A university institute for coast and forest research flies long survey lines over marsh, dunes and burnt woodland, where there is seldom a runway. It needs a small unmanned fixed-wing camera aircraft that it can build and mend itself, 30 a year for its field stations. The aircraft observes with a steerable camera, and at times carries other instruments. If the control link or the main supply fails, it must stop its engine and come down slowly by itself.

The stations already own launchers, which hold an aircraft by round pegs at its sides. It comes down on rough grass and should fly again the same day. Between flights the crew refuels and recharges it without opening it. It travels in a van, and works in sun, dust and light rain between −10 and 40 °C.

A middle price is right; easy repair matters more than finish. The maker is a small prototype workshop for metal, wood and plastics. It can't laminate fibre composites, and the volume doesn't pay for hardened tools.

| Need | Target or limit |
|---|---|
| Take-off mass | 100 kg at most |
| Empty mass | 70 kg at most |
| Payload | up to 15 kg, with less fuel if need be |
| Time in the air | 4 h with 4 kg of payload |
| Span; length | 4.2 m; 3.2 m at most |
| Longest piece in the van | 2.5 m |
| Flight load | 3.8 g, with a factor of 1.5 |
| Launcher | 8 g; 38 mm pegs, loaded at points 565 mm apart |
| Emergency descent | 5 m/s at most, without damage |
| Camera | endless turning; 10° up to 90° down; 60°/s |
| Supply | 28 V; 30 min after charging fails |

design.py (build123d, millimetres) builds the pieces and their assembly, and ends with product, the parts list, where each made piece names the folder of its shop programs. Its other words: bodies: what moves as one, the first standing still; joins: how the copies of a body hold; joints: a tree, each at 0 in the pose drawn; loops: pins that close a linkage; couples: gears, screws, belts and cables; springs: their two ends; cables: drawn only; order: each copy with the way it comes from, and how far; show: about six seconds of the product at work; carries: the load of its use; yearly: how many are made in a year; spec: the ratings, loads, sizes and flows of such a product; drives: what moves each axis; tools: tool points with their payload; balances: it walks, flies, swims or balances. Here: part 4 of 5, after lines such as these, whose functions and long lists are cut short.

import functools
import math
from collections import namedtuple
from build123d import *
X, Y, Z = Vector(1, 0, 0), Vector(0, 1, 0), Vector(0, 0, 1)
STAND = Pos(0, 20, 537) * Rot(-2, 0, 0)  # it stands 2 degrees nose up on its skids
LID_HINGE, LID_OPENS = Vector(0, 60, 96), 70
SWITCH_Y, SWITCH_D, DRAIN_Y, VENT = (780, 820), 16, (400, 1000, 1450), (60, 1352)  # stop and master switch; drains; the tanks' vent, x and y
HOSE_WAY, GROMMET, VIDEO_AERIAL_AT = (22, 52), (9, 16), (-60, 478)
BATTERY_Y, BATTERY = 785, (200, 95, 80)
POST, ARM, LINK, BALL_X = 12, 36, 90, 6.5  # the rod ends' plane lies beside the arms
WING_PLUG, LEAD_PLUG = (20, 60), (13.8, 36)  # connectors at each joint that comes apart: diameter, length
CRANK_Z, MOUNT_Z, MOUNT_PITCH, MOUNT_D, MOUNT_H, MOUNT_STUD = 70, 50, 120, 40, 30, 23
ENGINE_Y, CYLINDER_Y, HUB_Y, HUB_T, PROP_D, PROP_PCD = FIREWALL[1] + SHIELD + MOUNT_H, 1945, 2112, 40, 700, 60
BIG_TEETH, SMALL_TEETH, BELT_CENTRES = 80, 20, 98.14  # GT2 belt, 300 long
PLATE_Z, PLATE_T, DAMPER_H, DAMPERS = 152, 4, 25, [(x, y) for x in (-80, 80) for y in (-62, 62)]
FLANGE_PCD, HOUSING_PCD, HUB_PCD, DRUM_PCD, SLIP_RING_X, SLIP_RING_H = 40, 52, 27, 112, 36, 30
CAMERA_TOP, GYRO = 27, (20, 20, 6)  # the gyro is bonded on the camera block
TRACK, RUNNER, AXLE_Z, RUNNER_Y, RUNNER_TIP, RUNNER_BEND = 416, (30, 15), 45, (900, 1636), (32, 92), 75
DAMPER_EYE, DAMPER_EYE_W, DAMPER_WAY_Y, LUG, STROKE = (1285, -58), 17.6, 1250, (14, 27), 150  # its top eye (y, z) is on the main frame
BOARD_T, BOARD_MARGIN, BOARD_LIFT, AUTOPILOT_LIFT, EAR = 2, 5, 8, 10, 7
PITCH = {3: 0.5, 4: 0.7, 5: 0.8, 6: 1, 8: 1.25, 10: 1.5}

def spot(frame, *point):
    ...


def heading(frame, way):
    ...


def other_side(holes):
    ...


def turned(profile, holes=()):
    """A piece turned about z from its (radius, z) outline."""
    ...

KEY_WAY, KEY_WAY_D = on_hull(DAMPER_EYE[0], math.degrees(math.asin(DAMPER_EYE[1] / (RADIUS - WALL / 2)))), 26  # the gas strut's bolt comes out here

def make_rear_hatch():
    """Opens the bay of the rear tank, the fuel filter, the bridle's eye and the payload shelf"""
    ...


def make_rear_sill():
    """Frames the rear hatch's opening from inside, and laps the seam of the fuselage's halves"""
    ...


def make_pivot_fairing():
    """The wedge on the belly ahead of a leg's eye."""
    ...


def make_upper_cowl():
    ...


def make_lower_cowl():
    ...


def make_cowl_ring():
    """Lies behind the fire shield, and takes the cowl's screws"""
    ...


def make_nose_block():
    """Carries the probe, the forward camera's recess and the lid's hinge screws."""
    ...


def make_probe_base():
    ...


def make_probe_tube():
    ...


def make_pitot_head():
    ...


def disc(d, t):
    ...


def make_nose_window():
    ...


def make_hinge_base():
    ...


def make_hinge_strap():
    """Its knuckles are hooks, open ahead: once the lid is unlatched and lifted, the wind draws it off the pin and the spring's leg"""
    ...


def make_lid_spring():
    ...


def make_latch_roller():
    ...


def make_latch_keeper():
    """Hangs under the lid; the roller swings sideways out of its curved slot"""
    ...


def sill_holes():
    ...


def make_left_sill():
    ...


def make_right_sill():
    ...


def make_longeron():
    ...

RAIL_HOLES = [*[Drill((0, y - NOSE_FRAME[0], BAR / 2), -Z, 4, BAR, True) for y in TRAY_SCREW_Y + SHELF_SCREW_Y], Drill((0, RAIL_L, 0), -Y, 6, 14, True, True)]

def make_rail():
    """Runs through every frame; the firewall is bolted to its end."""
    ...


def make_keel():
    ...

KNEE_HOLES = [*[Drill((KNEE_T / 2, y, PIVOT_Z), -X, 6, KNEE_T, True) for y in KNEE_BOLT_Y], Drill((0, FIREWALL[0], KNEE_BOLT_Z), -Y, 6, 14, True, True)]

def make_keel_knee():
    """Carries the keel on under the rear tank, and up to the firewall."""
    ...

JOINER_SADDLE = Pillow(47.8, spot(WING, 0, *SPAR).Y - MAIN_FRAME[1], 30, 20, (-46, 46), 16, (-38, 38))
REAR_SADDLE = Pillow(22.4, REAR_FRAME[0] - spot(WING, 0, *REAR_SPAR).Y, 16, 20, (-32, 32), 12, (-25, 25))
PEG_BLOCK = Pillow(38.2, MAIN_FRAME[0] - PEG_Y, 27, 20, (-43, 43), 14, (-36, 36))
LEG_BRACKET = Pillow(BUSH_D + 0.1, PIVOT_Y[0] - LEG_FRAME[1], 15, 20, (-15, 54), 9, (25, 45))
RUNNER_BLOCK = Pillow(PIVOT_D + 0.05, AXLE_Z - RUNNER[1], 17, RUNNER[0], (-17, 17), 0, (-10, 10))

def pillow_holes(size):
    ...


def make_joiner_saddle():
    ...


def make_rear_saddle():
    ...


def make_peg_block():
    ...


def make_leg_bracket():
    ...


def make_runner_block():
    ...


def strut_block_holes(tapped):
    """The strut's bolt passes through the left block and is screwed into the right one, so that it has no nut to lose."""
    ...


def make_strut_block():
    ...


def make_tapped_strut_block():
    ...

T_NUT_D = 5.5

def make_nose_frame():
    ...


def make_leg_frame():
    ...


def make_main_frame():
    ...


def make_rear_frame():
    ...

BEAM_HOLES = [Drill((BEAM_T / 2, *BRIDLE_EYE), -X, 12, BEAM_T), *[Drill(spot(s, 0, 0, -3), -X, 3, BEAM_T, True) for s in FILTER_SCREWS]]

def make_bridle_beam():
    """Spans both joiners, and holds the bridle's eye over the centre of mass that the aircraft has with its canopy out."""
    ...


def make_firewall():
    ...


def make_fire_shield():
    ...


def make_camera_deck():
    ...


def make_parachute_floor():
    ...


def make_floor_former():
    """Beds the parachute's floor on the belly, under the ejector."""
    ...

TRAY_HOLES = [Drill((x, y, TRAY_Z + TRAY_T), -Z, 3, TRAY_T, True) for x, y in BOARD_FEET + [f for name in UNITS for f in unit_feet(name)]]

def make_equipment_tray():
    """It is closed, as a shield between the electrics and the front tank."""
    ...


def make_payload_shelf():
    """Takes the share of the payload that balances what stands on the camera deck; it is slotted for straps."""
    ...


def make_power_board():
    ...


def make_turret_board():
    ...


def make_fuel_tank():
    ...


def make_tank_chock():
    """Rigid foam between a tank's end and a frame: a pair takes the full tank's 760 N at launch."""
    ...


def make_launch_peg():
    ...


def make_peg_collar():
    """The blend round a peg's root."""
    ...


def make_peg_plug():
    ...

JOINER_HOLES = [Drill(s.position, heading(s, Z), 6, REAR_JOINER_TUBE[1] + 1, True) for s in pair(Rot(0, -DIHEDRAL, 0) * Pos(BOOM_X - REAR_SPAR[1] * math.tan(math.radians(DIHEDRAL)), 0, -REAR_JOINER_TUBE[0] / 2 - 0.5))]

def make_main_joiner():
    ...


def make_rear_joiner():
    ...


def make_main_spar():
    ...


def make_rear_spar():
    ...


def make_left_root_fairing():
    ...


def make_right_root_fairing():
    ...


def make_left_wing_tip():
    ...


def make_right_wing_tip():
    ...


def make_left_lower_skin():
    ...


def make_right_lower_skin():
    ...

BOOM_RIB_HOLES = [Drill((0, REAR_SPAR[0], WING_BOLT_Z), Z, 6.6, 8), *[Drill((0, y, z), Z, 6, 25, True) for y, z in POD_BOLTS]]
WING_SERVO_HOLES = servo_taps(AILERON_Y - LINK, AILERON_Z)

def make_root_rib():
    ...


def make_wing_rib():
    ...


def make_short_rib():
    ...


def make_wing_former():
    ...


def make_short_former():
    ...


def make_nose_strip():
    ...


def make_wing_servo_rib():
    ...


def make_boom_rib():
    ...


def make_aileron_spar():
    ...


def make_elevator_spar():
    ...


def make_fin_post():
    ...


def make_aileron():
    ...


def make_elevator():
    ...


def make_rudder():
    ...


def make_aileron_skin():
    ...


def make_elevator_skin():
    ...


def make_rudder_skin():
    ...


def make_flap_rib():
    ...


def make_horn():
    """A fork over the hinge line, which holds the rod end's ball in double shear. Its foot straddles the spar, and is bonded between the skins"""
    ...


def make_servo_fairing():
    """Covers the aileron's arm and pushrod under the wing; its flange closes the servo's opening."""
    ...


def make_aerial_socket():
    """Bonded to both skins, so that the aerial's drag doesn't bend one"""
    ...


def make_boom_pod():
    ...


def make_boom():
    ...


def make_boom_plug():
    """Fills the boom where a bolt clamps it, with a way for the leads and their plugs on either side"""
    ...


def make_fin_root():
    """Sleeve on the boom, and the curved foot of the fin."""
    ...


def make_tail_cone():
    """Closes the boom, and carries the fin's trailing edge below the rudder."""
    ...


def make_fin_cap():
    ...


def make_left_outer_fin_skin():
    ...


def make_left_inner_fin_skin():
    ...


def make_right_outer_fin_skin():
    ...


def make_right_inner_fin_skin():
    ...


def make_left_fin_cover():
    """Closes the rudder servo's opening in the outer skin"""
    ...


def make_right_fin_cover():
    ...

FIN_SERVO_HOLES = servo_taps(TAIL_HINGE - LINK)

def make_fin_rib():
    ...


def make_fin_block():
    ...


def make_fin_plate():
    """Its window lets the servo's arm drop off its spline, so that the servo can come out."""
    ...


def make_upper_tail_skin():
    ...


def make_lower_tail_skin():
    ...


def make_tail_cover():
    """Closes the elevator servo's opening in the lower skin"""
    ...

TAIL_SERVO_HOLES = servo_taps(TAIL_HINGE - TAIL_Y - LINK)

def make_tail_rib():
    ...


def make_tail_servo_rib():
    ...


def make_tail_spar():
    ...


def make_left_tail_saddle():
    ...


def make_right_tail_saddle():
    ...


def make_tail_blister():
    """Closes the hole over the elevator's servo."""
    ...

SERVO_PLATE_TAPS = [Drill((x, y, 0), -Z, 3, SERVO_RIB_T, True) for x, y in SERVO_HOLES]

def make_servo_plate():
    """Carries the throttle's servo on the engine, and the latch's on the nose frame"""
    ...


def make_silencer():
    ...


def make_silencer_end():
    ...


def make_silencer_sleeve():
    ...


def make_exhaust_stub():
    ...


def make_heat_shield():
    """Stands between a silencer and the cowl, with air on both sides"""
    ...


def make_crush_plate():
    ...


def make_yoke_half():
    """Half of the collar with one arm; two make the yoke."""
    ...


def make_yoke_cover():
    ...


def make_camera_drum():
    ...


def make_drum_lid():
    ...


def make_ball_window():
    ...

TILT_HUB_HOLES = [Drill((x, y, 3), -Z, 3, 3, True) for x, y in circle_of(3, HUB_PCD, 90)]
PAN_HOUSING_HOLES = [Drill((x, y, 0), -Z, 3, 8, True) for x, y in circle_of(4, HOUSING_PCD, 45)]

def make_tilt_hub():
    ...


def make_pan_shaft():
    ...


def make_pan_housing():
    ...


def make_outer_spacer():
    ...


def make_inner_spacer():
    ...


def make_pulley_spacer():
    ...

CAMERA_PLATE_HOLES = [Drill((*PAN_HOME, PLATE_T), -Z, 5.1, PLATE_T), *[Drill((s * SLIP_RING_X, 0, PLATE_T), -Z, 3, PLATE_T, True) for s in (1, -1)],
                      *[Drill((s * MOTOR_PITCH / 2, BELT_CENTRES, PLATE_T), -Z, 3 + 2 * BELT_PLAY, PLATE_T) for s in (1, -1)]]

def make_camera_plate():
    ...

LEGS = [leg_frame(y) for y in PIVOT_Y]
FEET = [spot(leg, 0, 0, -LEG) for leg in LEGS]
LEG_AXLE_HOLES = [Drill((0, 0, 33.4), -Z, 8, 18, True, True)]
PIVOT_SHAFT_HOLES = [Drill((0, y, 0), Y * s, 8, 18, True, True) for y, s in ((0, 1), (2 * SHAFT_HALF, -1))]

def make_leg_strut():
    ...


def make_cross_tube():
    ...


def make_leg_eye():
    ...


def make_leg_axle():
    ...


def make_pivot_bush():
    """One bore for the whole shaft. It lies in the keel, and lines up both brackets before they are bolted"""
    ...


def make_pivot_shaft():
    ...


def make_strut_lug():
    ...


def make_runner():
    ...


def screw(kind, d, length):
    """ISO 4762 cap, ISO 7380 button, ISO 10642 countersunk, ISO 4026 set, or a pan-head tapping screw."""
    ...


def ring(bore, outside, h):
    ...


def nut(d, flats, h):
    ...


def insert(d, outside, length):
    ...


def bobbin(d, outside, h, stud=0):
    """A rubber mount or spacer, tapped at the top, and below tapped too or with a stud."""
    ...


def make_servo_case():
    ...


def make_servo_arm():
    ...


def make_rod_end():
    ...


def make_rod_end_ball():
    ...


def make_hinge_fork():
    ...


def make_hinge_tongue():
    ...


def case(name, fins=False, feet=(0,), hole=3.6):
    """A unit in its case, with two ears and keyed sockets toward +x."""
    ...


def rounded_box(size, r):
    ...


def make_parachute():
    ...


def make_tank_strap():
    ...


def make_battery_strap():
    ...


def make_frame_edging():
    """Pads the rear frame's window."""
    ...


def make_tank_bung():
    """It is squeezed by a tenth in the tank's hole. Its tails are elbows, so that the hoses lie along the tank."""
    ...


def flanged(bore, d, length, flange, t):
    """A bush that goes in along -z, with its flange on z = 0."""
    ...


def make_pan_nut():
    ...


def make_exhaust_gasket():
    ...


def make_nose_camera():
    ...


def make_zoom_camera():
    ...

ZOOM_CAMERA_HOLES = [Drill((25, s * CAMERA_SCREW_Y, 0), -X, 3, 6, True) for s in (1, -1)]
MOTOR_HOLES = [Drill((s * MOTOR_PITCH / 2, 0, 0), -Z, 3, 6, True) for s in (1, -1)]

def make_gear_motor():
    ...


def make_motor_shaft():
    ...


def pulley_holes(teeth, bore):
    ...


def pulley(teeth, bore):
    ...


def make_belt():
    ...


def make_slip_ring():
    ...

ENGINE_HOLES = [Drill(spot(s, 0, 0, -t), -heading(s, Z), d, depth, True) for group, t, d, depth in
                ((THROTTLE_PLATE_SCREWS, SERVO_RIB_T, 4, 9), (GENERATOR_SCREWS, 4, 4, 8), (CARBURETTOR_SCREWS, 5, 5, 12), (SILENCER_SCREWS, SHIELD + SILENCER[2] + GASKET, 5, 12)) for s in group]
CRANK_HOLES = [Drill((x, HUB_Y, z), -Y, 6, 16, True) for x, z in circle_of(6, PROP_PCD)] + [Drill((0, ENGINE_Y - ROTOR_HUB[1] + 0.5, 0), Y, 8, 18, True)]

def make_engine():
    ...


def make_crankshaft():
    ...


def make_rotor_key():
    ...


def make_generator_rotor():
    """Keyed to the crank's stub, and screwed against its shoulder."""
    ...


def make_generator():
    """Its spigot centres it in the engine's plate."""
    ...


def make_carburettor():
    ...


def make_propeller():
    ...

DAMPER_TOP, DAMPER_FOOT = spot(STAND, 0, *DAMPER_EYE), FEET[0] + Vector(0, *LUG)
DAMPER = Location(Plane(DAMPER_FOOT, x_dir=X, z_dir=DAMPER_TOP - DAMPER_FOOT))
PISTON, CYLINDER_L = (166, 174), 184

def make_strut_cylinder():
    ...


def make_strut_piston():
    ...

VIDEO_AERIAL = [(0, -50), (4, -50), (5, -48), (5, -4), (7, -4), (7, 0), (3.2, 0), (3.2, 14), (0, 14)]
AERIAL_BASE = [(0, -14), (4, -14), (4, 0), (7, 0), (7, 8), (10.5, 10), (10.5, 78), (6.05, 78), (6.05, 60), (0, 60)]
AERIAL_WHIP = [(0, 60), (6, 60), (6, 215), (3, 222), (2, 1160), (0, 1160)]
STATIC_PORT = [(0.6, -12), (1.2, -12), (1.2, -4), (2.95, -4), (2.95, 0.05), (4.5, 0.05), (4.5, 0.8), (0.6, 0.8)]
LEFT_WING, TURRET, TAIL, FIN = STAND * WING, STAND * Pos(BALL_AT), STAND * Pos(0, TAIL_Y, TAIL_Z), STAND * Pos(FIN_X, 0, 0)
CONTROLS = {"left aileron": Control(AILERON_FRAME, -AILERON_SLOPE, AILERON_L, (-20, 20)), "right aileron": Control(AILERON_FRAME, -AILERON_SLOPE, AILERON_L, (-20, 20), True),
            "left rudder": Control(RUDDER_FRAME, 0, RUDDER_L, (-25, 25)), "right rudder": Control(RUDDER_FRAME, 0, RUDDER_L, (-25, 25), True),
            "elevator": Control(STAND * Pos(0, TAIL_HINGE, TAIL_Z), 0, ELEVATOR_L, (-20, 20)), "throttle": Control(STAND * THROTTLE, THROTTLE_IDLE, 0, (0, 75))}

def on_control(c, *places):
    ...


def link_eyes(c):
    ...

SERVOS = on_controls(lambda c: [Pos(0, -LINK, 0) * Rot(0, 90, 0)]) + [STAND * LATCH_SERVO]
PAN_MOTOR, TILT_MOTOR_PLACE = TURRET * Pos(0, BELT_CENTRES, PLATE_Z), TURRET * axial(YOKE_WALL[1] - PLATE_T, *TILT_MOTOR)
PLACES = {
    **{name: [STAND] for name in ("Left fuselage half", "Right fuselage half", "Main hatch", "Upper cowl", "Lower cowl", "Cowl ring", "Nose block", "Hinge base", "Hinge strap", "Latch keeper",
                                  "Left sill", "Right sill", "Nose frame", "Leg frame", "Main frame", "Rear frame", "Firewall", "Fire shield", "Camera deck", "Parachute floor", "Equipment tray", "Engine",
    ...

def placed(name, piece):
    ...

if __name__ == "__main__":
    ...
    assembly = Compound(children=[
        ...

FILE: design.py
        *placed("Left outer fin skin", make_left_outer_fin_skin()),  # Left outer fin skin
        *placed("Left inner fin skin", make_left_inner_fin_skin()),  # Left inner fin skin
        *placed("Right outer fin skin", make_right_outer_fin_skin()),  # Right outer fin skin
        *placed("Right inner fin skin", make_right_inner_fin_skin()),  # Right inner fin skin
        *placed("Upper tail skin", make_upper_tail_skin()),  # Upper tail skin
        *placed("Lower tail skin", make_lower_tail_skin()),  # Lower tail skin
        *placed("Left lower skin", make_left_lower_skin()),  # Left lower skin
        *placed("Right lower skin", make_right_lower_skin()),  # Right lower skin
        *placed("Upper cowl", make_upper_cowl()),  # Upper cowl
        *placed("Rear hatch", make_rear_hatch()),  # Rear hatch
        *placed("Pivot fairing", make_pivot_fairing()),  # Pivot fairing
        *placed("Peg collar", make_peg_collar()),  # Peg collar
        *placed("Lower cowl", make_lower_cowl()),  # Lower cowl
        *placed("Nose block", make_nose_block()),  # Nose block
        *placed("Left root fairing", make_left_root_fairing()),  # Left root fairing
        *placed("Right root fairing", make_right_root_fairing()),  # Right root fairing
        *placed("Left wing tip", make_left_wing_tip()),  # Left wing tip
        *placed("Right wing tip", make_right_wing_tip()),  # Right wing tip
        *placed("Boom pod", make_boom_pod()),  # Boom pod
        *placed("Fin root", make_fin_root()),  # Fin root
        *placed("Fin cap", make_fin_cap()),  # Fin cap
        *placed("Tail cone", make_tail_cone()),  # Tail cone
        *placed("Left tail saddle", make_left_tail_saddle()),  # Left tail saddle
        *placed("Right tail saddle", make_right_tail_saddle()),  # Right tail saddle
        *placed("Tail blister", make_tail_blister()),  # Tail blister
        *placed("Aerial socket", make_aerial_socket()),  # Aerial socket
        *placed("Left fin cover", make_left_fin_cover()),  # Left fin cover
        *placed("Right fin cover", make_right_fin_cover()),  # Right fin cover
        *placed("Tail cover", make_tail_cover()),  # Tail cover
        *placed("Boom plug", make_boom_plug()),  # Boom plug
        *placed("Horn", make_horn()),  # Horn
        *placed("Cowl ring", make_cowl_ring()),  # Cowl ring
        *placed("Rear sill", make_rear_sill()),  # Rear sill
        *placed("Floor former", make_floor_former()),  # Floor former
        *placed("Latch keeper", make_latch_keeper()),  # Latch keeper
        *placed("Servo fairing", make_servo_fairing()),  # Servo fairing
        *placed("Hinge base", make_hinge_base()),  # Hinge base
        *placed("Hinge strap", make_hinge_strap()),  # Hinge strap
        *placed("Yoke half", make_yoke_half()),  # Yoke half
        *placed("Yoke cover", make_yoke_cover()),  # Yoke cover
        *placed("Camera drum", make_camera_drum()),  # Camera drum
        *placed("Drum lid", make_drum_lid()),  # Drum lid
        *placed("Nose frame", make_nose_frame()),  # Nose frame
        *placed("Leg frame", make_leg_frame()),  # Leg frame
        *placed("Main frame", make_main_frame()),  # Main frame
        *placed("Rear frame", make_rear_frame()),  # Rear frame
        *placed("Firewall", make_firewall()),  # Firewall
        *placed("Camera deck", make_camera_deck()),  # Camera deck
        *placed("Parachute floor", make_parachute_floor()),  # Parachute floor
        *placed("Root rib", make_root_rib()),  # Root rib
        *placed("Wing rib", make_wing_rib()),  # Wing rib
        *placed("Short rib", make_short_rib()),  # Short rib
        *placed("Wing former", make_wing_former()),  # Wing former
        *placed("Short former", make_short_former()),  # Short former
        *placed("Nose strip", make_nose_strip()),  # Nose strip
        *placed("Tail rib", make_tail_rib()),  # Tail rib

        *placed("Longeron", make_longeron()),  # Longeron
        *placed("Aileron spar", make_aileron_spar()),  # Aileron spar
        *placed("Elevator spar", make_elevator_spar()),  # Elevator spar
        *placed("Fin post", make_fin_post()),  # Fin post
        *placed("Fin block", make_fin_block()),  # Fin block
        *placed("Aileron", make_aileron()),  # Aileron
        *placed("Elevator", make_elevator()),  # Elevator
        *placed("Rudder", make_rudder()),  # Rudder
        *placed("Aileron skin", make_aileron_skin()),  # Aileron skin
        *placed("Elevator skin", make_elevator_skin()),  # Elevator skin
        *placed("Rudder skin", make_rudder_skin()),  # Rudder skin
        *placed("Flap rib", make_flap_rib()),  # Flap rib
        *placed("Keel", make_keel()),  # Keel
        *placed("Keel knee", make_keel_knee()),  # Keel knee
        *placed("Strut block", make_strut_block()),  # Strut block
        *placed("Tapped strut block", make_tapped_strut_block()),  # Tapped strut block
        *placed("Bridle beam", make_bridle_beam()),  # Bridle beam
        *placed("Left sill", make_left_sill()),  # Left sill
        *placed("Right sill", make_right_sill()),  # Right sill
        *placed("Rail", make_rail()),  # Rail
        *placed("Main joiner", make_main_joiner()),  # Main joiner
        *placed("Rear joiner", make_rear_joiner()),  # Rear joiner
        *placed("Main spar", make_main_spar()),  # Main spar
        *placed("Rear spar", make_rear_spar()),  # Rear spar
        *placed("Tail spar", make_tail_spar()),  # Tail spar
        *placed("Boom rib", make_boom_rib()),  # Boom rib
        *placed("Joiner saddle", make_joiner_saddle()),  # Joiner saddle
        *placed("Rear saddle", make_rear_saddle()),  # Rear saddle
        *placed("Peg block", make_peg_block()),  # Peg block
        *placed("Leg bracket", make_leg_bracket()),  # Leg bracket
        *placed("Crush plate", make_crush_plate()),  # Crush plate
        *placed("Camera plate", make_camera_plate()),  # Camera plate
        *placed("Pan housing", make_pan_housing()),  # Pan housing
        *placed("Pan shaft", make_pan_shaft()),  # Pan shaft
        *placed("Tilt hub", make_tilt_hub()),  # Tilt hub
        *placed("Outer spacer", make_outer_spacer()),  # Outer spacer
        *placed("Inner spacer", make_inner_spacer()),  # Inner spacer
        *placed("Pulley spacer", make_pulley_spacer()),  # Pulley spacer
        *placed("Equipment tray", make_equipment_tray()),  # Equipment tray
        *placed("Payload shelf", make_payload_shelf()),  # Payload shelf
        *placed("Wing servo rib", make_wing_servo_rib()),  # Wing servo rib
        *placed("Fin rib", make_fin_rib()),  # Fin rib
        *placed("Tail servo rib", make_tail_servo_rib()),  # Tail servo rib
        *placed("Servo plate", make_servo_plate()),  # Servo plate
        *placed("Boom", make_boom()),  # Boom
        *placed("Launch peg", make_launch_peg()),  # Launch peg
        *placed("Peg plug", make_peg_plug()),  # Peg plug
        *placed("Fin plate", make_fin_plate()),  # Fin plate
        *placed("Runner", make_runner()),  # Runner
        *placed("Runner block", make_runner_block()),  # Runner block
        *placed("Pitot head", make_pitot_head()),  # Pitot head
        *placed("Leg strut", make_leg_strut()),  # Leg strut
        *placed("Cross tube", make_cross_tube()),  # Cross tube
        *placed("Leg eye", make_leg_eye()),  # Leg eye
        *placed("Leg axle", make_leg_axle()),  # Leg axle
        *placed("Strut lug", make_strut_lug()),  # Strut lug
        *placed("Silencer", make_silencer()),  # Silencer
        *placed("Silencer end", make_silencer_end()),  # Silencer end
        *placed("Silencer sleeve", make_silencer_sleeve()),  # Silencer sleeve
        *placed("Exhaust stub", make_exhaust_stub()),  # Exhaust stub
        *placed("Pivot shaft", make_pivot_shaft()),  # Pivot shaft
        *placed("Fire shield", make_fire_shield()),  # Fire shield
        *placed("Heat shield", make_heat_shield()),  # Heat shield
        *placed("Pivot bush", make_pivot_bush()),  # Pivot bush
        *placed("Probe base", make_probe_base()),  # Probe base
        *placed("Probe tube", make_probe_tube()),  # Probe tube
        *placed("Latch roller", make_latch_roller()),  # Latch roller
        *placed("Nose window", make_nose_window()),  # Nose window
        *placed("Ball window", make_ball_window()),  # Ball window
        *placed("Fuel tank", make_fuel_tank()),  # Fuel tank
        *placed("Tank chock", make_tank_chock()),  # Tank chock
        *placed("Frame edging", make_frame_edging()),  # Frame edging
        *placed("Power board", make_power_board()),  # Power board
        *placed("Turret board", make_turret_board()),  # Turret board
        *placed("Static port", turned(STATIC_PORT)),  # Static port
        *placed("Stop switch", flanged(0, SWITCH_D, 30, 18, 2)),  # Stop switch
        *placed("Master switch", flanged(0, SWITCH_D, 30, 18, 2)),  # Master switch
        *placed("Charging socket", flanged(0, SWITCH_D, 30, 18, 2)),  # Charging socket
        *placed("Fuel valve", flanged(0, SWITCH_D, 30, 18, 2)),  # Fuel valve
        *placed("Blanking plug", flanged(0, KEY_WAY_D + 0.6, 6, 30, 1)),  # Blanking plug
        *placed("Wing connector", disc(*WING_PLUG)),  # Wing connector
        *placed("Lead connector", disc(*LEAD_PLUG)),  # Lead connector
        *placed("Firewall grommet", flanged(GROMMET[0], GROMMET[1] - 0.1, 12.5, 20, 2)),  # Firewall grommet
        *placed("Boom grommet", ring(14, 17.9, 10)),  # Boom grommet
        *placed("Anchor nut", flanged(3, 5, 3, 16, 1)),  # Anchor nut
        *placed("Home switch", disc(5, 14)),  # Home switch
        *placed("Home magnet", disc(6, 3)),  # Home magnet
        *placed("Exhaust gasket", make_exhaust_gasket()),  # Exhaust gasket
        *placed("Nose camera", make_nose_camera()),  # Nose camera
        *placed("Lid spring", make_lid_spring()),  # Lid spring
        *placed("Parachute", make_parachute()),  # Parachute
        *placed("Tank bung", make_tank_bung()),  # Tank bung
        *placed("Tank strap", make_tank_strap()),  # Tank strap
        *placed("Battery", rounded_box(BATTERY, 6)),  # Battery
        *placed("Battery strap", make_battery_strap()),  # Battery strap
        *placed("Ignition unit", case("Ignition unit")),  # Ignition unit
        *placed("Fuel filter", case("Fuel filter")),  # Fuel filter
        *placed("Recovery unit", case("Recovery unit", hole=4.5)),  # Recovery unit
        *placed("Video aerial", turned(VIDEO_AERIAL)),  # Video aerial
        *placed("Gyro module", rounded_box(GYRO, 1)),  # Gyro module
        *placed("Regulator", case("Regulator", fins=True)),  # Regulator
        *placed("Servo converter", case("Servo converter")),  # Servo converter
        *placed("Autopilot", case("Autopilot", feet=(-25, 25))),  # Autopilot
        *placed("Satellite receiver", case("Satellite receiver")),  # Satellite receiver
        *placed("Command radio", case("Command radio")),  # Command radio
        *placed("Video transmitter", case("Video transmitter", fins=True)),  # Video transmitter
        *placed("Board spacer", bobbin(3, 5.5, BOARD_LIFT, 5)),  # Board spacer
        *placed("Autopilot damper", bobbin(3, 10, AUTOPILOT_LIFT, 5)),  # Autopilot damper
        *placed("Slip ring post", bobbin(3, 5.5, SLIP_RING_H, 5)),  # Slip ring post
        *placed("Camera damper", bobbin(5, 20, DAMPER_H)),  # Camera damper
        *placed("Engine mount", bobbin(8, MOUNT_D, MOUNT_H, MOUNT_STUD)),  # Engine mount
        *placed("Engine", make_engine()),  # Engine
        *placed("Crankshaft", make_crankshaft()),  # Crankshaft
        *placed("Generator", make_generator()),  # Generator
        *placed("Generator rotor", make_generator_rotor()),  # Generator rotor
        *placed("Rotor key", make_rotor_key()),  # Rotor key
        *placed("Rotor washer", ring(8.4, 24, 2)),  # Rotor washer
        *placed("Rotor screw", screw("ISO4762", 8, 16)),  # Rotor screw
        *placed("Carburettor", make_carburettor()),  # Carburettor
        *placed("Throttle lever", make_servo_arm()),  # Throttle lever
        *placed("Propeller", make_propeller()),  # Propeller
        *placed("Aerial insert", insert(8, 10, 14)),  # Aerial insert
        *placed("Tail insert", insert(6, 8, 12)),  # Tail insert
        *placed("Aerial base", turned(AERIAL_BASE)),  # Aerial base
        *placed("Aerial whip", turned(AERIAL_WHIP)),  # Aerial whip
        *placed("Servo", make_servo_case()),  # Servo
        *placed("Servo arm", make_servo_arm()),  # Servo arm
        *placed("Rod end", make_rod_end()),  # Rod end
        *placed("Rod end ball", make_rod_end_ball()),  # Rod end ball
        *placed("Hinge fork", make_hinge_fork()),  # Hinge fork
        *placed("Hinge tongue", make_hinge_tongue()),  # Hinge tongue
        *placed("Pan nut", make_pan_nut()),  # Pan nut
        *placed("Gear motor", make_gear_motor()),  # Gear motor
        *placed("Motor shaft", make_motor_shaft()),  # Motor shaft
        *placed("Motor pulley", pulley(SMALL_TEETH, 4)),  # Motor pulley
        *placed("Pan pulley", pulley(BIG_TEETH, 25)),  # Pan pulley
        *placed("Tilt pulley", pulley(BIG_TEETH, 15)),  # Tilt pulley
        *placed("Belt", make_belt()),  # Belt
        *placed("Slip ring", make_slip_ring()),  # Slip ring
        *placed("Slip ring rotor", disc(12, 34.9)),  # Slip ring rotor
        *placed("Zoom camera", make_zoom_camera()),  # Zoom camera
        *placed("Skid washer", ring(8.4, 24, 2)),  # Skid washer
        *placed("Boom washer", ring(6.4, 18, 1.6)),  # Boom washer
        *placed("Tail washer", ring(6.4, 18, 1.6)),  # Tail washer
        *placed("Strut cylinder", make_strut_cylinder()),  # Strut cylinder
        *placed("Strut piston", make_strut_piston()),  # Strut piston
        *placed("Frame bolt", screw("ISO4762", 6, 25)),  # Frame bolt
        *placed("Peg set screw", screw("ISO4026", 6, 8)),  # Peg set screw
        *placed("Hatch screw", screw("ISO7380", 4, 8)),  # Hatch screw
        *placed("Cowl screw", screw("ISO7380", 4, 12)),  # Cowl screw
        *placed("Nose camera screw", screw("TAPPING", 2.9, 9.5)),  # Nose camera screw
        *placed("Hinge screw", screw("TAPPING", 2.9, 16)),  # Hinge screw
        *placed("Lid screw", screw("ISO7380", 3, 12)),  # Lid screw
        *placed("Latch screw", screw("ISO4762", 3, 12)),  # Latch screw
        *placed("Latch plate screw", screw("ISO4762", 4, 12)),  # Latch plate screw
        *placed("Ignition screw", screw("TAPPING", 3.5, 13)),  # Ignition screw
        *placed("Filter screw", screw("ISO4762", 3, 10)),  # Filter screw
        *placed("Parachute screw", screw("ISO4762", 4, 10)),  # Parachute screw
        *placed("Plywood nut", flanged(4, T_NUT_D, 6, 15, 1)),  # Plywood nut
        *placed("Vent fitting", flanged(4, 5.9, 14, 9, 0.7)),  # Vent fitting
        *placed("Access screw", screw("ISO7380", 3, 8)),  # Access screw
        *placed("Board screw", screw("ISO4762", 3, 6)),  # Board screw
        *placed("Unit screw", screw("ISO4762", 3, 6)),  # Unit screw
        *placed("Tray screw", screw("ISO4762", 4, 10)),  # Tray screw
        *placed("Shelf screw", screw("ISO4762", 4, 10)),  # Shelf screw
        *placed("Knee bolt", screw("ISO4762", 6, 16)),  # Knee bolt
        *placed("Recovery screw", screw("ISO4762", 4, 12)),  # Recovery screw
        *placed("Engine bolt", screw("ISO4762", 8, 16)),  # Engine bolt
        *placed("Generator screw", screw("ISO4762", 4, 10)),  # Generator screw
        *placed("Carburettor screw", screw("ISO4762", 5, 16)),  # Carburettor screw
        *placed("Throttle plate screw", screw("ISO4762", 4, 10)),  # Throttle plate screw
        *placed("Silencer screw", screw("ISO4762", 5, 40)),  # Silencer screw
        *placed("Propeller bolt", screw("ISO4762", 6, 60)),  # Propeller bolt
        *placed("Wing bolt", screw("ISO7380", 6, 16)),  # Wing bolt
        *placed("Boom bolt", screw("ISO4762", 6, 90)),  # Boom bolt
        *placed("Tail bolt", screw("ISO7380", 6, 45)),  # Tail bolt
        *placed("Servo screw", screw("ISO4762", 3, 6)),  # Servo screw
        *placed("Link screw", screw("ISO4762", 3, 12)),  # Link screw
        *placed("Horn bolt", screw("ISO4762", 3, 20)),  # Horn bolt
        *placed("Horn nut", nut(3, 5.5, 4)),  # Horn nut
        *placed("Deck screw", screw("ISO7380", 5, 12)),  # Deck screw
        *placed("Camera plate screw", screw("ISO4762", 5, 10)),  # Camera plate screw
        *placed("Housing screw", screw("ISO10642", 3, 10)),  # Housing screw
        *placed("Flange screw", screw("ISO4762", 3, 8)),  # Flange screw
        *placed("Motor screw", screw("ISO7380", 3, 8)),  # Motor screw
        *placed("Pulley set screw", screw("ISO4026", 3, 5)),  # Pulley set screw
        *placed("Slip ring screw", screw("ISO4762", 3, 6)),  # Slip ring screw
        *placed("Yoke screw", screw("ISO4762", 3, 10)),  # Yoke screw
        *placed("Cover screw", screw("ISO4762", 3, 8)),  # Cover screw
        *placed("Hub screw", screw("ISO10642", 3, 6)),  # Hub screw
        *placed("Camera screw", screw("ISO10642", 3, 25)),  # Camera screw
        *placed("Drum screw", screw("ISO10642", 3, 8)),  # Drum screw
        *placed("Skid screw", screw("ISO4762", 8, 16)),  # Skid screw
        *placed("Strut top bolt", screw("ISO4762", 10, 40)),  # Strut top bolt
        *placed("Strut foot bolt", screw("ISO4762", 8, 35)),  # Strut foot bolt
        *placed("Runner screw", screw("ISO10642", 6, 25)),  # Runner screw
        *placed("Frame washer", ring(6.4, 18, 1.6)),  # Frame washer
        *placed("Mount nut", flanged(8, 10, 11, 22, 1.5)),  # Mount nut
        *placed("Motor washer", ring(3.2, 7, 0.5)),  # Motor washer
        *placed("Propeller washer", ring(6.5, 10.8, 1.8)),  # Propeller washer
        *placed("Lid nut", nut(3, 5.5, 4)),  # Lid nut
        *placed("Pushrod nut", nut(3, 5.5, 2.4)),  # Pushrod nut
        *placed("Strut nut", nut(8, 13, 9.2)),  # Strut nut
        *placed("Switch nut", nut(SWITCH_D, 19, 3)),  # Switch nut
        *placed("Cowl insert", insert(4, 5, 6)),  # Cowl insert
        *placed("Sill insert", insert(4, 5, 6)),  # Sill insert
        *placed("Yoke insert", insert(3, 4, 4)),  # Yoke insert
        *placed("Drum insert", insert(3, 4, 4)),  # Drum insert
        *placed("Hinge pin", disc(6, 45)),  # Hinge pin
        *placed("Pushrod", turned([(0, -70), (1.5, -70), (1.5, 0), (0, 0)])),  # Pushrod
        *placed("Pan bearing outer", ring(28.8, 37, 7)),  # Pan bearing outer
        *placed("Pan bearing inner", ring(25, 28.7, 7)),  # Pan bearing inner
        *placed("Tilt bearing outer", ring(17.9, 24, 5)),  # Tilt bearing outer
        *placed("Tilt bearing inner", ring(15, 17.8, 5)),  # Tilt bearing inner
    ])


# The pieces: what is made, by material and finish, and what is bought
MADE = [
    ("ASA", "white paint", ["Left fuselage half", "Right fuselage half", "Main hatch", "Parachute lid", "Left upper skin", "Right upper skin", "Left outer fin skin", "Left inner fin skin",
        "Right outer fin skin", "Right inner fin skin", "Upper tail skin", "Lower tail skin"]),
    ("ASA", "#8c1c1c paint", ["Left lower skin", "Right lower skin"]),
    ("PA12", "white paint", ["Upper cowl", "Lower cowl", "Nose block", "Left root fairing", "Right root fairing", "Left wing tip", "Right wing tip", "Boom pod", "Fin root", "Fin cap",
        "Tail cone", "Left tail saddle", "Right tail saddle", "Tail blister", "Aerial socket", "Horn", "Left fin cover", "Right fin cover", "Tail cover", "Rear hatch", "Pivot fairing", "Peg collar"]),
    ("PA12", "grey plastic", ["Cowl ring", "Latch keeper", "Boom plug", "Rear sill", "Floor former"]),
    ("PA12", "#8c1c1c paint", ["Servo fairing"]),
    ("PA12", "#a9b05a paint", ["Hinge base", "Hinge strap"]),
    ("PA12", "#b4bcc4 paint", ["Yoke half", "Yoke cover", "Camera drum"]),
    ("aluminium 5052-H32", "#b4bcc4 paint", ["Drum lid"]),
    ("plywood", "plywood", ["Nose frame", "Leg frame", "Main frame", "Rear frame", "Firewall", "Camera deck", "Parachute floor", "Root rib", "Wing rib", "Short rib", "Tail rib", "Wing former", "Short former"]),
    ("plywood", "white paint", ["Aileron skin", "Elevator skin", "Rudder skin", "Flap rib"]),
    ("foam", "grey plastic", ["Tank chock"]),
    ("spruce", "spruce", ["Longeron", "Aileron spar", "Elevator spar", "Fin post", "Nose strip"]),
    ("beech", "beech", ["Fin block"]),
    ("spruce", "white paint", ["Aileron", "Elevator", "Rudder"]),
    ("aluminium 6061-T6", "aluminium", ["Keel", "Left sill", "Right sill", "Rail", "Main joiner", "Rear spar", "Tail spar", "Boom rib", "Joiner saddle",
        "Rear saddle", "Peg block", "Leg bracket", "Crush plate", "Camera plate", "Pan housing", "Pan shaft", "Tilt hub", "Outer spacer", "Inner spacer", "Pulley spacer",
        "Keel knee", "Strut block", "Tapped strut block", "Bridle beam"]),
    ("aluminium 7075-T6", "aluminium", ["Main spar"]),
    ("aluminium 5052-H32", "aluminium", ["Equipment tray", "Payload shelf", "Wing servo rib", "Fin rib", "Tail servo rib", "Servo plate"]),
    ("aluminium 6061-T6", "white paint", ["Boom"]),
    ("aluminium 7075-T6", "#c3d67a paint", ["Launch peg"]),
    ("aluminium 6061-T6", "#c3d67a paint", ["Peg plug"]),
    ("aluminium 5052-H32", "#3c5238 paint", ["Fin plate"]),
    ("aluminium 6061-T6", "black paint", ["Runner", "Runner block", "Pitot head"]),
    ("structural steel S355", "black paint", ["Leg strut", "Leg eye", "Leg axle", "Strut lug"]),
    ("alloy steel 42CrMo4", "black paint", ["Cross tube"]),
    ("alloy steel 42CrMo4", "black steel", ["Pivot shaft"]),
    ("alloy steel 42CrMo4", "zinc steel", ["Rear joiner"]),  # it carries the booms and tail in a landing
    ("mild steel S235", "black paint", ["Silencer", "Silencer end", "Silencer sleeve"]),  # the exhaust's paint is silicone, for 600 degrees
    ("mild steel S235", "#9a9a45 paint", ["Exhaust stub"]),
    ("stainless steel 304", "stainless steel", ["Fire shield", "Heat shield"]),
    ("phosphor bronze", "bronze", ["Pivot bush"]),
    ("brass C360", "brass", ["Probe base", "Latch roller"]),
    ("aluminium 7075-T6", "#b09a40 paint", ["Probe tube"]),
    ("acrylic", "clear", ["Nose window", "Ball window"]),
    ("HDPE", "#e8e4d8 plastic", ["Fuel tank"]),
    ("FR4", "green plastic", ["Power board", "Turret board"]),
]
# Screws in metal that have no lock nut or lock washer are set with medium thread-locking compound
STANDARD = {
    "Frame bolt": "ISO4762 M6x25", "Peg set screw": "ISO4026 M6x8", "Hatch screw": "ISO7380 M4x8", "Cowl screw": "ISO7380 M4x12", "Nose camera screw": "TAPPING 2.9x9.5",
    "Hinge screw": "TAPPING 2.9x16", "Lid screw": "ISO7380 M3x12", "Latch screw": "ISO4762 M3x12", "Latch plate screw": "ISO4762 M4x12", "Ignition screw": "TAPPING 3.5x13",
    "Filter screw": "ISO4762 M3x10", "Recovery screw": "ISO4762 M4x12", "Shelf screw": "ISO4762 M4x10", "Knee bolt": "ISO4762 M6x16", "Rotor screw": "ISO4762 M8x16",
    "Horn bolt": "ISO4762 M3x20", "Horn nut": "ISO10511 M3", "Parachute screw": "ISO4762 M4x10", "Access screw": "ISO7380 M3x8", "Home magnet": "MAGNET 6x3",
    "Board screw": "ISO4762 M3x6", "Unit screw": "ISO4762 M3x6", "Tray screw": "ISO4762 M4x10", "Engine bolt": "ISO4762 M8x16",
    "Generator screw": "ISO4762 M4x10", "Carburettor screw": "ISO4762 M5x16", "Throttle plate screw": "ISO4762 M4x10", "Silencer screw": "ISO4762 M5x40", "Propeller bolt": "ISO4762 M6x60",
    "Wing bolt": "ISO7380 M6x16", "Boom bolt": "ISO4762 M6x90", "Tail bolt": "ISO7380 M6x45", "Servo screw": "ISO4762 M3x6", "Link screw": "ISO4762 M3x12", "Deck screw": "ISO7380 M5x12",
    "Camera plate screw": "ISO4762 M5x10", "Housing screw": "ISO10642 M3x10", "Flange screw": "ISO4762 M3x8", "Motor screw": "ISO7380 M3x8", "Pulley set screw": "ISO4026 M3x5",
    "Slip ring screw": "ISO4762 M3x6", "Yoke screw": "ISO4762 M3x10", "Cover screw": "ISO4762 M3x8", "Hub screw": "ISO10642 M3x6", "Camera screw": "ISO10642 M3x25",
    "Drum screw": "ISO10642 M3x8", "Skid screw": "ISO4762 M8x16", "Strut top bolt": "ISO4762 M10x40", "Strut foot bolt": "ISO4762 M8x35", "Runner screw": "ISO10642 M6x25",
    "Motor washer": "ISO7089 M3", "Lid nut": "ISO10511 M3", "Pushrod nut": "ISO4032 M3", "Strut nut": "ISO7040 M8", "Cowl insert": "INSERT M4x6",
    "Sill insert": "INSERT M4x6", "Yoke insert": "INSERT M3x4", "Drum insert": "INSERT M3x4", "Hinge pin": "ISO2338 6x45", "Pushrod": "ROD M3x70", "Pan bearing outer": "BEARING 6805",
    "Pan bearing inner": "BEARING 6805", "Tilt bearing outer": "BEARING 6802", "Tilt bearing inner": "BEARING 6802",
}


def thread(d, start, end, male=False, pitch=None):
    return {"male": male, "d": d, "pitch": pitch or PITCH[d], "from": list(Vector(start)), "to": list(Vector(end))}


def tapped(holes):
    return [thread(h.d, h.at, Vector(h.at) + Vector(h.along) * h.depth) for h in holes if h.tapped]


def bobbin_threads(d, h, stud=0):
    depth = min(1.25 * d + 1.5, h - 2 if stud else h / 2 - 1)
    return [thread(d, Z * h, Z * (h - depth)), thread(d, Z * 0, Z * -stud, True) if stud else thread(d, Z * 0, Z * depth)]


def bought(name, finish, material, grams, *threads):
    return {"bought": name, "finish": finish, "material": material, "grams": grams, "threads": list(threads)}


ENGINE, GENERATOR, CARBURETTOR = "opposed twin two-stroke petrol motor, 18 kW at 7000 rpm, with speed pickup and head sensor", "ring generator 300 W", "diaphragm carburettor with air filter"
SERVO, ROD_END, HINGE = "sealed servo 40 x 20, 7.4 V 4 A, 5.5 N m, steel gears, with keyed socket and 36 mm arm", "rod end M3", "pinned hinge point 5 mm"
MOTOR, SLIP_RING, GAS_STRUT = "low-backlash gear motor 25 mm, 12 V 1.2 A, 100:1, 0.2 N m, with encoder", "capsule slip ring 22 mm, 18 ways, 2 A", "oil-damped gas strut 1500 N, 150 mm stroke, damping to 8 kN"
AERIAL_NAME, LEVER_THREAD = "whip aerial 1.2 m with M8 stud", thread(3, (0, ARM, 2), (0, ARM, -2))
ALLOY, STEEL = "aluminium 6061-T6", "steel C45"
BOUGHT = {
    "Engine": bought(ENGINE, "#4a4c4e paint", ALLOY, 6600, *tapped(ENGINE_HOLES)), "Crankshaft": bought(ENGINE, "steel", STEEL, 2000, *tapped(CRANK_HOLES)),
    "Generator": bought(GENERATOR, "black paint", STEEL, 700), "Generator rotor": bought(GENERATOR, "steel", STEEL, 230),
    "Rotor key": bought("parallel key DIN 6885 A 5 x 5 x 10", "steel", STEEL, 1.8), "Rotor washer": bought("large washer ISO 7093 M8", "stainless steel", "stainless steel 304", 6),
    "Carburettor": bought(CARBURETTOR, "black paint", ALLOY, 380), "Throttle lever": bought(CARBURETTOR, "brass", "brass C360", 12, LEVER_THREAD),
    "Propeller": bought("two-blade wooden pusher propeller 700 x 480, drilled to lie level where compression stops it", "beech", "beech", 600),
    "Mount nut": bought("pronged T-nut M8 x 11", "zinc steel", "steel DC01", 8, thread(8, Z * 1.5, Z * -11)), "Propeller washer": bought("wedge-lock washer pair M6", "zinc steel", STEEL, 0.7),
    "Plywood nut": bought("pronged T-nut M4 x 6", "zinc steel", "steel DC01", 2, thread(4, Z * 1, Z * -6)), "Vent fitting": bought("skin fitting 6 mm with hose tail", "brass", "brass C360", 2),
    "Exhaust gasket": bought("exhaust gasket, 24 mm port", "copper", "copper", 14), "Anchor nut": bought("bonded anchor nut M3", "stainless steel", "stainless steel 304", 2, thread(3, Z * 1, Z * -3)),
    "Firewall grommet": bought("flame-resistant sleeve grommet 16 x 9, packed with sealant", "black rubber", "rubber FKM", 3), "Boom grommet": bought("sleeve grommet 18 x 14", "black rubber", "rubber EPDM", 1),
    "Home switch": bought("Hall switch, 5 mm barrel, 5 V", "black plastic", "PBT-GF30", 2),
    "Wing connector": bought("keyed connector M20, 12 ways of 5 A and coax", "black plastic", "PA6-GF30", 35), "Lead connector": bought("keyed connector 14 mm, 6 ways of 5 A", "black plastic", "PA6-GF30", 12),
    "Engine mount": bought("rubber mount 40 x 30, M8 stud and M8 thread", "black rubber", STEEL, 85, *bobbin_threads(8, MOUNT_H, MOUNT_STUD)),
    "Camera damper": bought("rubber mount 20 x 25, M5 both ends", "black rubber", STEEL, 16, *bobbin_threads(5, DAMPER_H)),
    "Autopilot damper": bought("rubber mount 10 x 10, M3 stud", "black rubber", STEEL, 2, *bobbin_threads(3, AUTOPILOT_LIFT, 5)),
    "Board spacer": bought("spacer M3 x 8 with stud", "brass", "brass C360", 1.5, *bobbin_threads(3, BOARD_LIFT, 5)),
    "Slip ring post": bought("spacer M3 x 30 with stud", "brass", "brass C360", 6, *bobbin_threads(3, SLIP_RING_H, 5)),
    "Servo": bought(SERVO, "black plastic", ALLOY, 72), "Servo arm": bought(SERVO, "#a9a550 paint", ALLOY, 8, LEVER_THREAD),
    "Rod end": bought(ROD_END, "steel", STEEL, 4, thread(3, Y * 20, Y * 8)), "Rod end ball": bought(ROD_END, "steel", STEEL, 2),
    "Hinge fork": bought(HINGE, "white plastic", "PA6", 0.5), "Hinge tongue": bought(HINGE, "white plastic", "PA6", 0.7),
    "Gear motor": bought(MOTOR, "steel", STEEL, 100, *tapped(MOTOR_HOLES)), "Motor shaft": bought(MOTOR, "steel", STEEL, 3),
    **{name: bought(f"GT2 pulley, {teeth} teeth, bore {bore}", "aluminium", ALLOY, grams, *tapped(pulley_holes(teeth, bore)))
       for name, teeth, bore, grams in (("Motor pulley", SMALL_TEETH, 4, 6), ("Pan pulley", BIG_TEETH, 25, 46), ("Tilt pulley", BIG_TEETH, 15, 52))},
    "Belt": bought("GT2 toothed belt 300 x 6", "black rubber", "rubber", 3), "Pan nut": bought("self-locking shaft nut KMK 5, M25 x 1.5", "steel", STEEL, 30, thread(25, Z * 0, Z * 9, pitch=1.5)),
    "Slip ring": bought(SLIP_RING, "black plastic", "PC", 25), "Slip ring rotor": bought(SLIP_RING, "black plastic", "PC", 8),
    "Zoom camera": bought("daylight zoom camera block, 12 V 5 W", "black plastic", ALLOY, 280, *tapped(ZOOM_CAMERA_HOLES)), "Nose camera": bought("board camera with lens, 12 V 2 W", "black plastic", "ABS", 45),
    "Strut cylinder": bought(GAS_STRUT, "#b9c4a0 paint", STEEL, 350), "Strut piston": bought(GAS_STRUT, "#b9c4a0 paint", STEEL, 750), "Skid washer": bought("large washer ISO 7093 M8", "black paint", "stainless steel 304", 6),
    **{name: bought("large washer ISO 7093 M6", "stainless steel", "stainless steel 304", 2.8) for name in ("Frame washer", "Boom washer", "Tail washer")},
    "Aerial base": bought(AERIAL_NAME, "black rubber", STEEL, 90, thread(8, Z * 0, Z * -14, True)), "Aerial whip": bought(AERIAL_NAME, "white plastic", "PA6-GF30", 50),
    "Aerial insert": bought("knurled brass insert M8 x 14", "brass", "brass C360", 4, thread(8, Z * 0, Z * -14)), "Tail insert": bought("knurled brass insert M6 x 12", "brass", "brass C360", 3, thread(6, Z * 0, Z * -12)),
    "Static port": bought("static port 6 mm with hose tail", "black plastic", "PA6", 1), "Switch nut": bought("panel nut M16 x 1", "steel", "brass C360", 3, thread(SWITCH_D, Z * 0, Z * 3, pitch=1)),
    **{name: bought("sealed latching push switch M16, 28 V 15 A", "steel", "brass C360", 25, thread(SWITCH_D, Z * 0, Z * -14, True, 1)) for name in ("Stop switch", "Master switch")},
    "Charging socket": bought("sealed panel socket M16, 2 ways of 10 A, with cap", "steel", "brass C360", 25, thread(SWITCH_D, Z * 0, Z * -14, True, 1)),
    "Fuel valve": bought("flush filling and shut-off valve M16 for petrol", "aluminium", ALLOY, 30, thread(SWITCH_D, Z * 0, Z * -14, True, 1)),
    "Blanking plug": bought("blanking plug for a 26 mm hole", "white rubber", "rubber EPDM", 4), "Frame edging": bought("foam strip 9 x 4, petrol-proof, cut to length", "black rubber", "foam", 4),
    "Recovery unit": bought("parachute release with its own 7.4 V cell, receiver, attitude sensor and watchdog; servo, release and engine-stop outputs", "orange plastic", "ABS", 160),
    "Gyro module": bought("three-axis gyro module, I2C, 5 V", "black plastic", "ABS", 5), "Video aerial": bought("stub dipole aerial with bulkhead socket", "black plastic", "ABS", 12),
    "Lid spring": bought("torsion spring 2 x 12, 7 coils, 0.95 N m as fitted, galvanised wire EN 10270-1 DH", "zinc steel", "spring steel", 6),
    "Parachute": bought("annular recovery parachute 7.3 m, 4.2 m/s with 100 kg, in a spring ejector box, 40 J, 7.4 V release", "orange plastic", "PA6-GF30", 5000),
    "Tank bung": bought("fuel tank stopper 30 mm with two elbow hose tails", "black rubber", "rubber NBR", 40),
    "Tank strap": bought("padded webbing strap 25 mm", "black plastic", "fabric", 45), "Battery strap": bought("webbing strap 25 mm", "black plastic", "fabric", 30),
    "Battery": bought("lithium-ion pack 7S 25.9 V 14 Ah in a sealed IP67 case, with protection and thermistor", "blue plastic", "ABS", 2700),
    "Ignition unit": bought("twin ignition unit 28 V 1 A", "aluminium", ALLOY, 220), "Fuel filter": bought("petrol filter with two hose tails", "brass", ALLOY, 50),
    "Regulator": bought("rectifier and charge regulator 28 V 300 W", "black paint", ALLOY, 450), "Servo converter": bought("DC converter 28 V to 7.4 V, 30 A peak, with a servo distributor that has a 5 A fuse on each output", "aluminium", ALLOY, 210),
    "Autopilot": bought("civil autopilot with servo outputs and air data sensors, 28 V 5 W", "#303438 paint", ALLOY, 280), "Satellite receiver": bought("civil satellite receiver with patch aerial, 5 V 1 W", "black plastic", "ABS", 70),
    "Command radio": bought("licensed command radio 28 V 10 W", "aluminium", ALLOY, 240), "Video transmitter": bought("video transmitter with aerial socket and 12 V camera output, 28 V 15 W", "black paint", ALLOY, 240),
}
THREADS = {  # of made pieces
    "Left sill": tapped(sill_holes()), "Right sill": tapped(other_side(sill_holes())),
    "Rail": tapped(RAIL_HOLES), "Joiner saddle": tapped(pillow_holes(JOINER_SADDLE)), "Rear saddle": tapped(pillow_holes(REAR_SADDLE)),
    "Peg block": tapped(pillow_holes(PEG_BLOCK)), "Leg bracket": tapped(pillow_holes(LEG_BRACKET)), "Runner block": tapped(pillow_holes(RUNNER_BLOCK)), "Equipment tray": tapped(TRAY_HOLES),
    "Keel knee": tapped(KNEE_HOLES), "Strut block": tapped(strut_block_holes(False)), "Tapped strut block": tapped(strut_block_holes(True)), "Bridle beam": tapped(BEAM_HOLES),
    "Rear joiner": tapped(JOINER_HOLES), "Boom rib": tapped(BOOM_RIB_HOLES), "Wing servo rib": tapped(WING_SERVO_HOLES), "Fin rib": tapped(FIN_SERVO_HOLES), "Tail servo rib": tapped(TAIL_SERVO_HOLES),
    "Servo plate": tapped(SERVO_PLATE_TAPS), "Tilt hub": tapped(TILT_HUB_HOLES), "Pan housing": tapped(PAN_HOUSING_HOLES), "Camera plate": tapped(CAMERA_PLATE_HOLES),
    "Pan shaft": [thread(25, Z * 67, Z * 58, True, 1.5)], "Leg axle": tapped(LEG_AXLE_HOLES), "Pivot shaft": tapped(PIVOT_SHAFT_HOLES),
}
PIECES = {name: {"folder": name.lower().replace(" ", "_"), "material": material, "finish": finish, **({"threads": THREADS[name]} if name in THREADS else {})} for material, finish, names in MADE for name in names}


def copies(name, *numbers):
    return [f"{name}-{k}" for k in numbers or range(1, len(PLACES[name]) + 1)]


def every(*names):
    return [copy for name in names for copy in copies(name)]


def share(name, k, of):
    """The copies of a piece that belong to the k-th of several like assemblies, counted from 0."""
    each = len(PLACES[name]) // of
    return copies(name)[k * each:(k + 1) * each]


def shares(k, of, *names):
    return [copy for name in names for copy in share(name, k, of)]


def place_of(copy):
    name, number = copy.rsplit("-", 1)
    return PLACES[name][int(number) - 1]


def xyz(v):
    return [round(c, 4) for c in v]


AFT, UP = heading(STAND, Y), heading(STAND, Z)
SIDES = ("Left", "Right")
SURFACES = ["Aileron-1", "Aileron-2", "Rudder-1", "Rudder-2", "Elevator-1", "Throttle lever-1"]
SURFACE_SKINS = [every("Aileron skin", "Rudder skin", "Elevator skin")[2 * k:2 * k + 2] for k in range(5)]
SURFACE_POSTS = ["Aileron spar-1", "Aileron spar-2", "Fin post-1", "Fin post-2", "Elevator spar-1"]

BODIES = {
    "airframe": ["Keel-1"],
    "propeller": every("Crankshaft", "Generator rotor", "Rotor key", "Rotor washer", "Rotor screw", "Propeller", "Crush plate", "Propeller washer", "Propeller bolt"),
    "latch": ["Servo arm-7", "Latch roller-1", "Latch screw-1"],
    "lid": every("Parachute lid", "Hinge strap", "Latch keeper", "Lid screw", "Lid nut"),
    "pan": every("Yoke half", "Yoke cover", "Yoke screw", "Cover screw", "Yoke insert", "Pan shaft", "Pan nut", "Pan pulley", "Flange screw", "Pan bearing inner", "Inner spacer", "Pulley spacer",
                 "Slip ring rotor", "Tilt bearing outer") + ["Pulley set screw-3", "Gear motor-2", *shares(1, 2, "Motor screw", "Motor washer"), "Belt-2", "Home magnet-1", "Home switch-2"],
    "tilt": every("Camera drum", "Drum lid", "Zoom camera", "Gyro module", "Ball window", "Tilt hub", "Hub screw", "Camera screw", "Drum screw", "Drum insert", "Tilt bearing inner", "Tilt pulley") + ["Pulley set screw-4", "Home magnet-2"],
    **{f"{axis} rotor": [f"{name}-{k}" for name in ("Motor shaft", "Motor pulley", "Pulley set screw")] for k, axis in ((1, "pan"), (2, "tilt"))},
    **{leg: shares(k, 2, "Leg eye", "Leg strut", "Cross tube", "Leg axle", "Pivot shaft") + shares(k, 4, "Skid washer", "Skid screw") + shares(k + 2, 4, "Skid washer", "Skid screw")
       + ["Strut lug-1", "Strut lug-2", "Strut foot bolt-1", "Strut nut-1"] * (k == 0) for k, leg in enumerate(("front leg", "rear leg"))},
    **{f"{side.lower()} runner": shares(k, 2, "Runner", "Runner block", "Runner screw") for k, side in enumerate(SIDES)},
    "strut piston": ["Strut piston-1"], "strut cylinder": ["Strut cylinder-1"],
}


def hinge(name, on, at, axis, **more):
    return {"name": name, "type": "hinge", "on": on, "moves": name, "at": xyz(at), "axis": xyz(axis), **more}


def drive(joint, by, rated, peak, speed):
    return {"joint": joint, "by": by, "rated": rated, "peak": peak, "speed": speed}


# Rated and peak N m, degrees a second. The elevator at full travel asks 1.8 N m at 38 m/s, and 3.8 at 55
SERVO_DRIVE, BALL_DRIVE = (2, 5.5, 200), (0.5, 0.7, 60)
JOINTS = [
    hinge("propeller", "airframe", spot(STAND, 0, HUB_Y, CRANK_Z), AFT),
    hinge("pan", "airframe", TURRET.position, UP), hinge("pan rotor", "airframe", PAN_MOTOR.position, UP),
    hinge("tilt", "pan", TURRET.position, X, range=[-90, 10]), hinge("tilt rotor", "pan", TILT_MOTOR_PLACE.position, X),
    hinge("latch", "airframe", SERVOS[-1].position, AFT, range=[0, 60]),
    # On the ground the spring lifts the lid, which then hangs in its hooks; in flight the pack lifts it, and the wind takes it off ahead of the canopy
    hinge("lid", "airframe", spot(STAND, LID_HINGE), X, range=[0, LID_OPENS], after={"latch": 60}, holds_by=["Latch keeper-1", "Latch roller-1"]),
    hinge("front leg", "airframe", LEGS[0].position, X), hinge("rear leg", "airframe", LEGS[1].position, X),
    hinge("left runner", "front leg", FEET[0] + X * TRACK / 2, X), hinge("right runner", "front leg", FEET[0] - X * TRACK / 2, X),
    hinge("strut piston", "airframe", DAMPER_TOP, X),
    # The strut's own gas holds it against its top stop
    {"name": "skid travel", "type": "slide", "on": "strut piston", "moves": "strut cylinder", "at": xyz(spot(DAMPER, 0, 0, sum(PISTON) / 2)), "axis": xyz(heading(DAMPER, Z)), "range": [0, STROKE],
     "holds_by": ["Strut cylinder-1", "Strut piston-1"]},
]
LOOPS = [{"between": ["strut cylinder", "front leg"], "at": xyz(DAMPER_FOOT), "axis": xyz(X)},
         *[{"between": [runner, "rear leg"], "at": xyz(FEET[1] + X * s * TRACK / 2), "axis": xyz(X)} for runner, s in (("left runner", 1), ("right runner", -1))]]
DRIVES = [drive("propeller", ["Engine-1", "Crankshaft-1"], 24.5, 26, 7000 * 6), drive("latch", ["Servo-7", "Servo arm-7"], *SERVO_DRIVE),
          *[drive(axis, [f"Gear motor-{k}", f"Motor shaft-{k}"], *BALL_DRIVE) for k, axis in ((1, "pan"), (2, "tilt"))]]

for k, (name, c) in enumerate(CONTROLS.items()):
    line, output, front, rear = on_control(c, Pos(0, 0, 0), Pos(0, -LINK, 0), *link_eyes(c))
    axis = heading(line, X)
    BODIES[name] = [SURFACES[k], f"Rod end ball-{2 * k + 2}", *(SURFACE_SKINS[k] + shares(k, 5, "Flap rib", "Horn", "Horn bolt", "Horn nut", "Hinge tongue") if c.length else ["Link screw-7"])]
    BODIES[f"{name} arm"] = [f"Servo arm-{k + 1}", f"Rod end ball-{2 * k + 1}", f"Link screw-{k + 1}"]
    BODIES[f"{name} rod"] = shares(k, 6, "Pushrod", "Rod end", "Pushrod nut")
    JOINTS += [hinge(name, "airframe", line.position, axis, range=list(c.range)), hinge(f"{name} arm", "airframe", output.position, axis), hinge(f"{name} rod", f"{name} arm", front.position, axis)]
    LOOPS.append({"between": [f"{name} rod", name], "at": xyz(rear.position), "axis": xyz(axis)})
    DRIVES.append(drive(name, [f"Servo-{k + 1}", f"Servo arm-{k + 1}"], *SERVO_DRIVE))


def joined(how, firsts, seconds):
    return [[a, b, how] for a in firsts for b in seconds]


def paired(how, firsts, seconds):
    """The first copies, in even runs, each to one of the second."""
    return [[a, seconds[k * len(seconds) // len(firsts)], how] for k, a in enumerate(firsts)]


HALVES, KEEL_FRAMES = every("Left fuselage half", "Right fuselage half"), every("Leg frame", "Main frame", "Rear frame")
ACCESS_SKINS = {"Left lower skin": (1, 2, 3), "Right lower skin": (4, 5, 6), "Left outer fin skin": (7, 8), "Right outer fin skin": (9, 10), "Lower tail skin": (11, 12)}  # their nuts and screws
JOINS = [
    *joined("glue", KEEL_FRAMES, ["Keel-1"]), *joined("glue", every("Nose frame", "Leg frame", "Main frame", "Camera deck", "Parachute floor"), copies("Longeron")),
    *joined("glue", ["Parachute floor-1"], every("Nose frame", "Floor former")), *joined("glue", copies("Rail"), every("Leg frame", "Rear frame")), *joined("glue", ["Bridle beam-1"], every("Main joiner", "Rear joiner")),
    *paired("glue", copies("Tank chock"), every("Leg frame", "Main frame", "Main frame", "Firewall")), *paired("glue", copies("Pivot fairing"), HALVES), *paired("glue", copies("Peg collar"), HALVES),
    *paired("glue", copies("Boom pod"), copies("Boom")),
    *joined("glue", copies("Pivot bush"), ["Keel-1"]), *paired("glue", copies("Leg bracket"), copies("Pivot bush")), ["Blanking plug-1", HALVES[0], "press"],
    *joined("glue", every("Rail", "Left sill", "Right sill"), every("Nose frame", "Main frame")), *joined("glue", HALVES, KEEL_FRAMES + every("Nose frame", "Firewall", "Nose block", "Floor former", "Rear sill")),
    *paired("glue", every("Left sill", "Right sill"), HALVES), *paired("glue", every("Left root fairing", "Right root fairing"), HALVES), *paired("glue", copies("Static port"), HALVES),
    *joined("glue", copies("Joiner saddle"), ["Main joiner-1"]), *joined("glue", copies("Rear saddle"), ["Rear joiner-1"]), *joined("glue", copies("Peg plug"), ["Launch peg-1"]),
    *[[f"{a}-1", f"{b}-1", "glue"] for a, b in (("Left fuselage half", "Right fuselage half"), ("Cowl ring", "Fire shield"), ("Fire shield", "Firewall"), ("Probe base", "Nose block"), ("Nose window", "Nose block"),
                                                ("Pitot head", "Probe tube"), ("Latch keeper", "Parachute lid"), ("Aerial socket", "Left upper skin"), ("Ball window", "Camera drum"), ("Tail blister", "Upper tail skin"),
                                                ("Frame edging", "Rear frame"), ("Rear sill", "Rear frame"), ("Gyro module", "Zoom camera"), ("Video aerial", "Camera deck"), ("Upper tail skin", "Lower tail skin"))],
    ["Probe tube-1", "Probe base-1", "glue"], ["Hinge pin-1", "Hinge base-1", "glue"],
    ["Battery strap-1", "Battery-1", "tie"], ["Battery strap-1", "Camera deck-1", "linked"], *paired("tie", copies("Tank strap"), copies("Fuel tank")), *joined("tie", copies("Tank strap"), ["Keel-1"]),
    *paired("press", copies("Tank bung"), copies("Fuel tank")),
    *joined("press", copies("Plywood nut")[:4], ["Nose frame-1"]), *joined("press", copies("Plywood nut")[4:], ["Parachute floor-1"]), ["Vent fitting-1", HALVES[0], "glue"],
    *joined("press", copies("Mount nut"), ["Firewall-1"]), *joined("glue", copies("Firewall grommet"), ["Firewall-1"]), *paired("glue", copies("Boom plug"), copies("Boom")),
    *paired("glue", copies("Boom grommet"), copies("Boom")), *paired("glue", copies("Wing connector"), every("Left root fairing", "Right root fairing")),
    *paired("glue", copies("Lead connector"), every("Left lower skin", "Right lower skin", "Right tail saddle")), ["Aerial socket-1", "Left lower skin-1", "glue"],
    *paired("glue", copies("Home switch"), ["Camera plate-1", "Yoke half-1"]), *paired("glue", copies("Home magnet"), ["Yoke half-1", "Camera drum-1"]),
    *[join for skin, ks in ACCESS_SKINS.items() for join in joined("glue", copies("Anchor nut", *ks), [f"{skin}-1"])],
    *[join for insert, host in (("Cowl insert", ["Cowl ring-1"]), ("Sill insert", ["Rear sill-1"]), ("Yoke insert", copies("Yoke half")), ("Drum insert", ["Camera drum-1"]), ("Aerial insert", ["Aerial socket-1"]),
                                ("Tail insert", every("Left tail saddle", "Right tail saddle")), ("Pan bearing outer", ["Pan housing-1"]), ("Pan bearing inner", ["Pan shaft-1"]),
                                ("Tilt bearing inner", copies("Tilt hub"))) for join in paired("press", copies(insert), host)],
    *paired("weld", copies("Leg strut"), copies("Leg eye")), *paired("weld", copies("Leg strut"), copies("Cross tube")), *paired("weld", copies("Leg axle"), copies("Cross tube")),
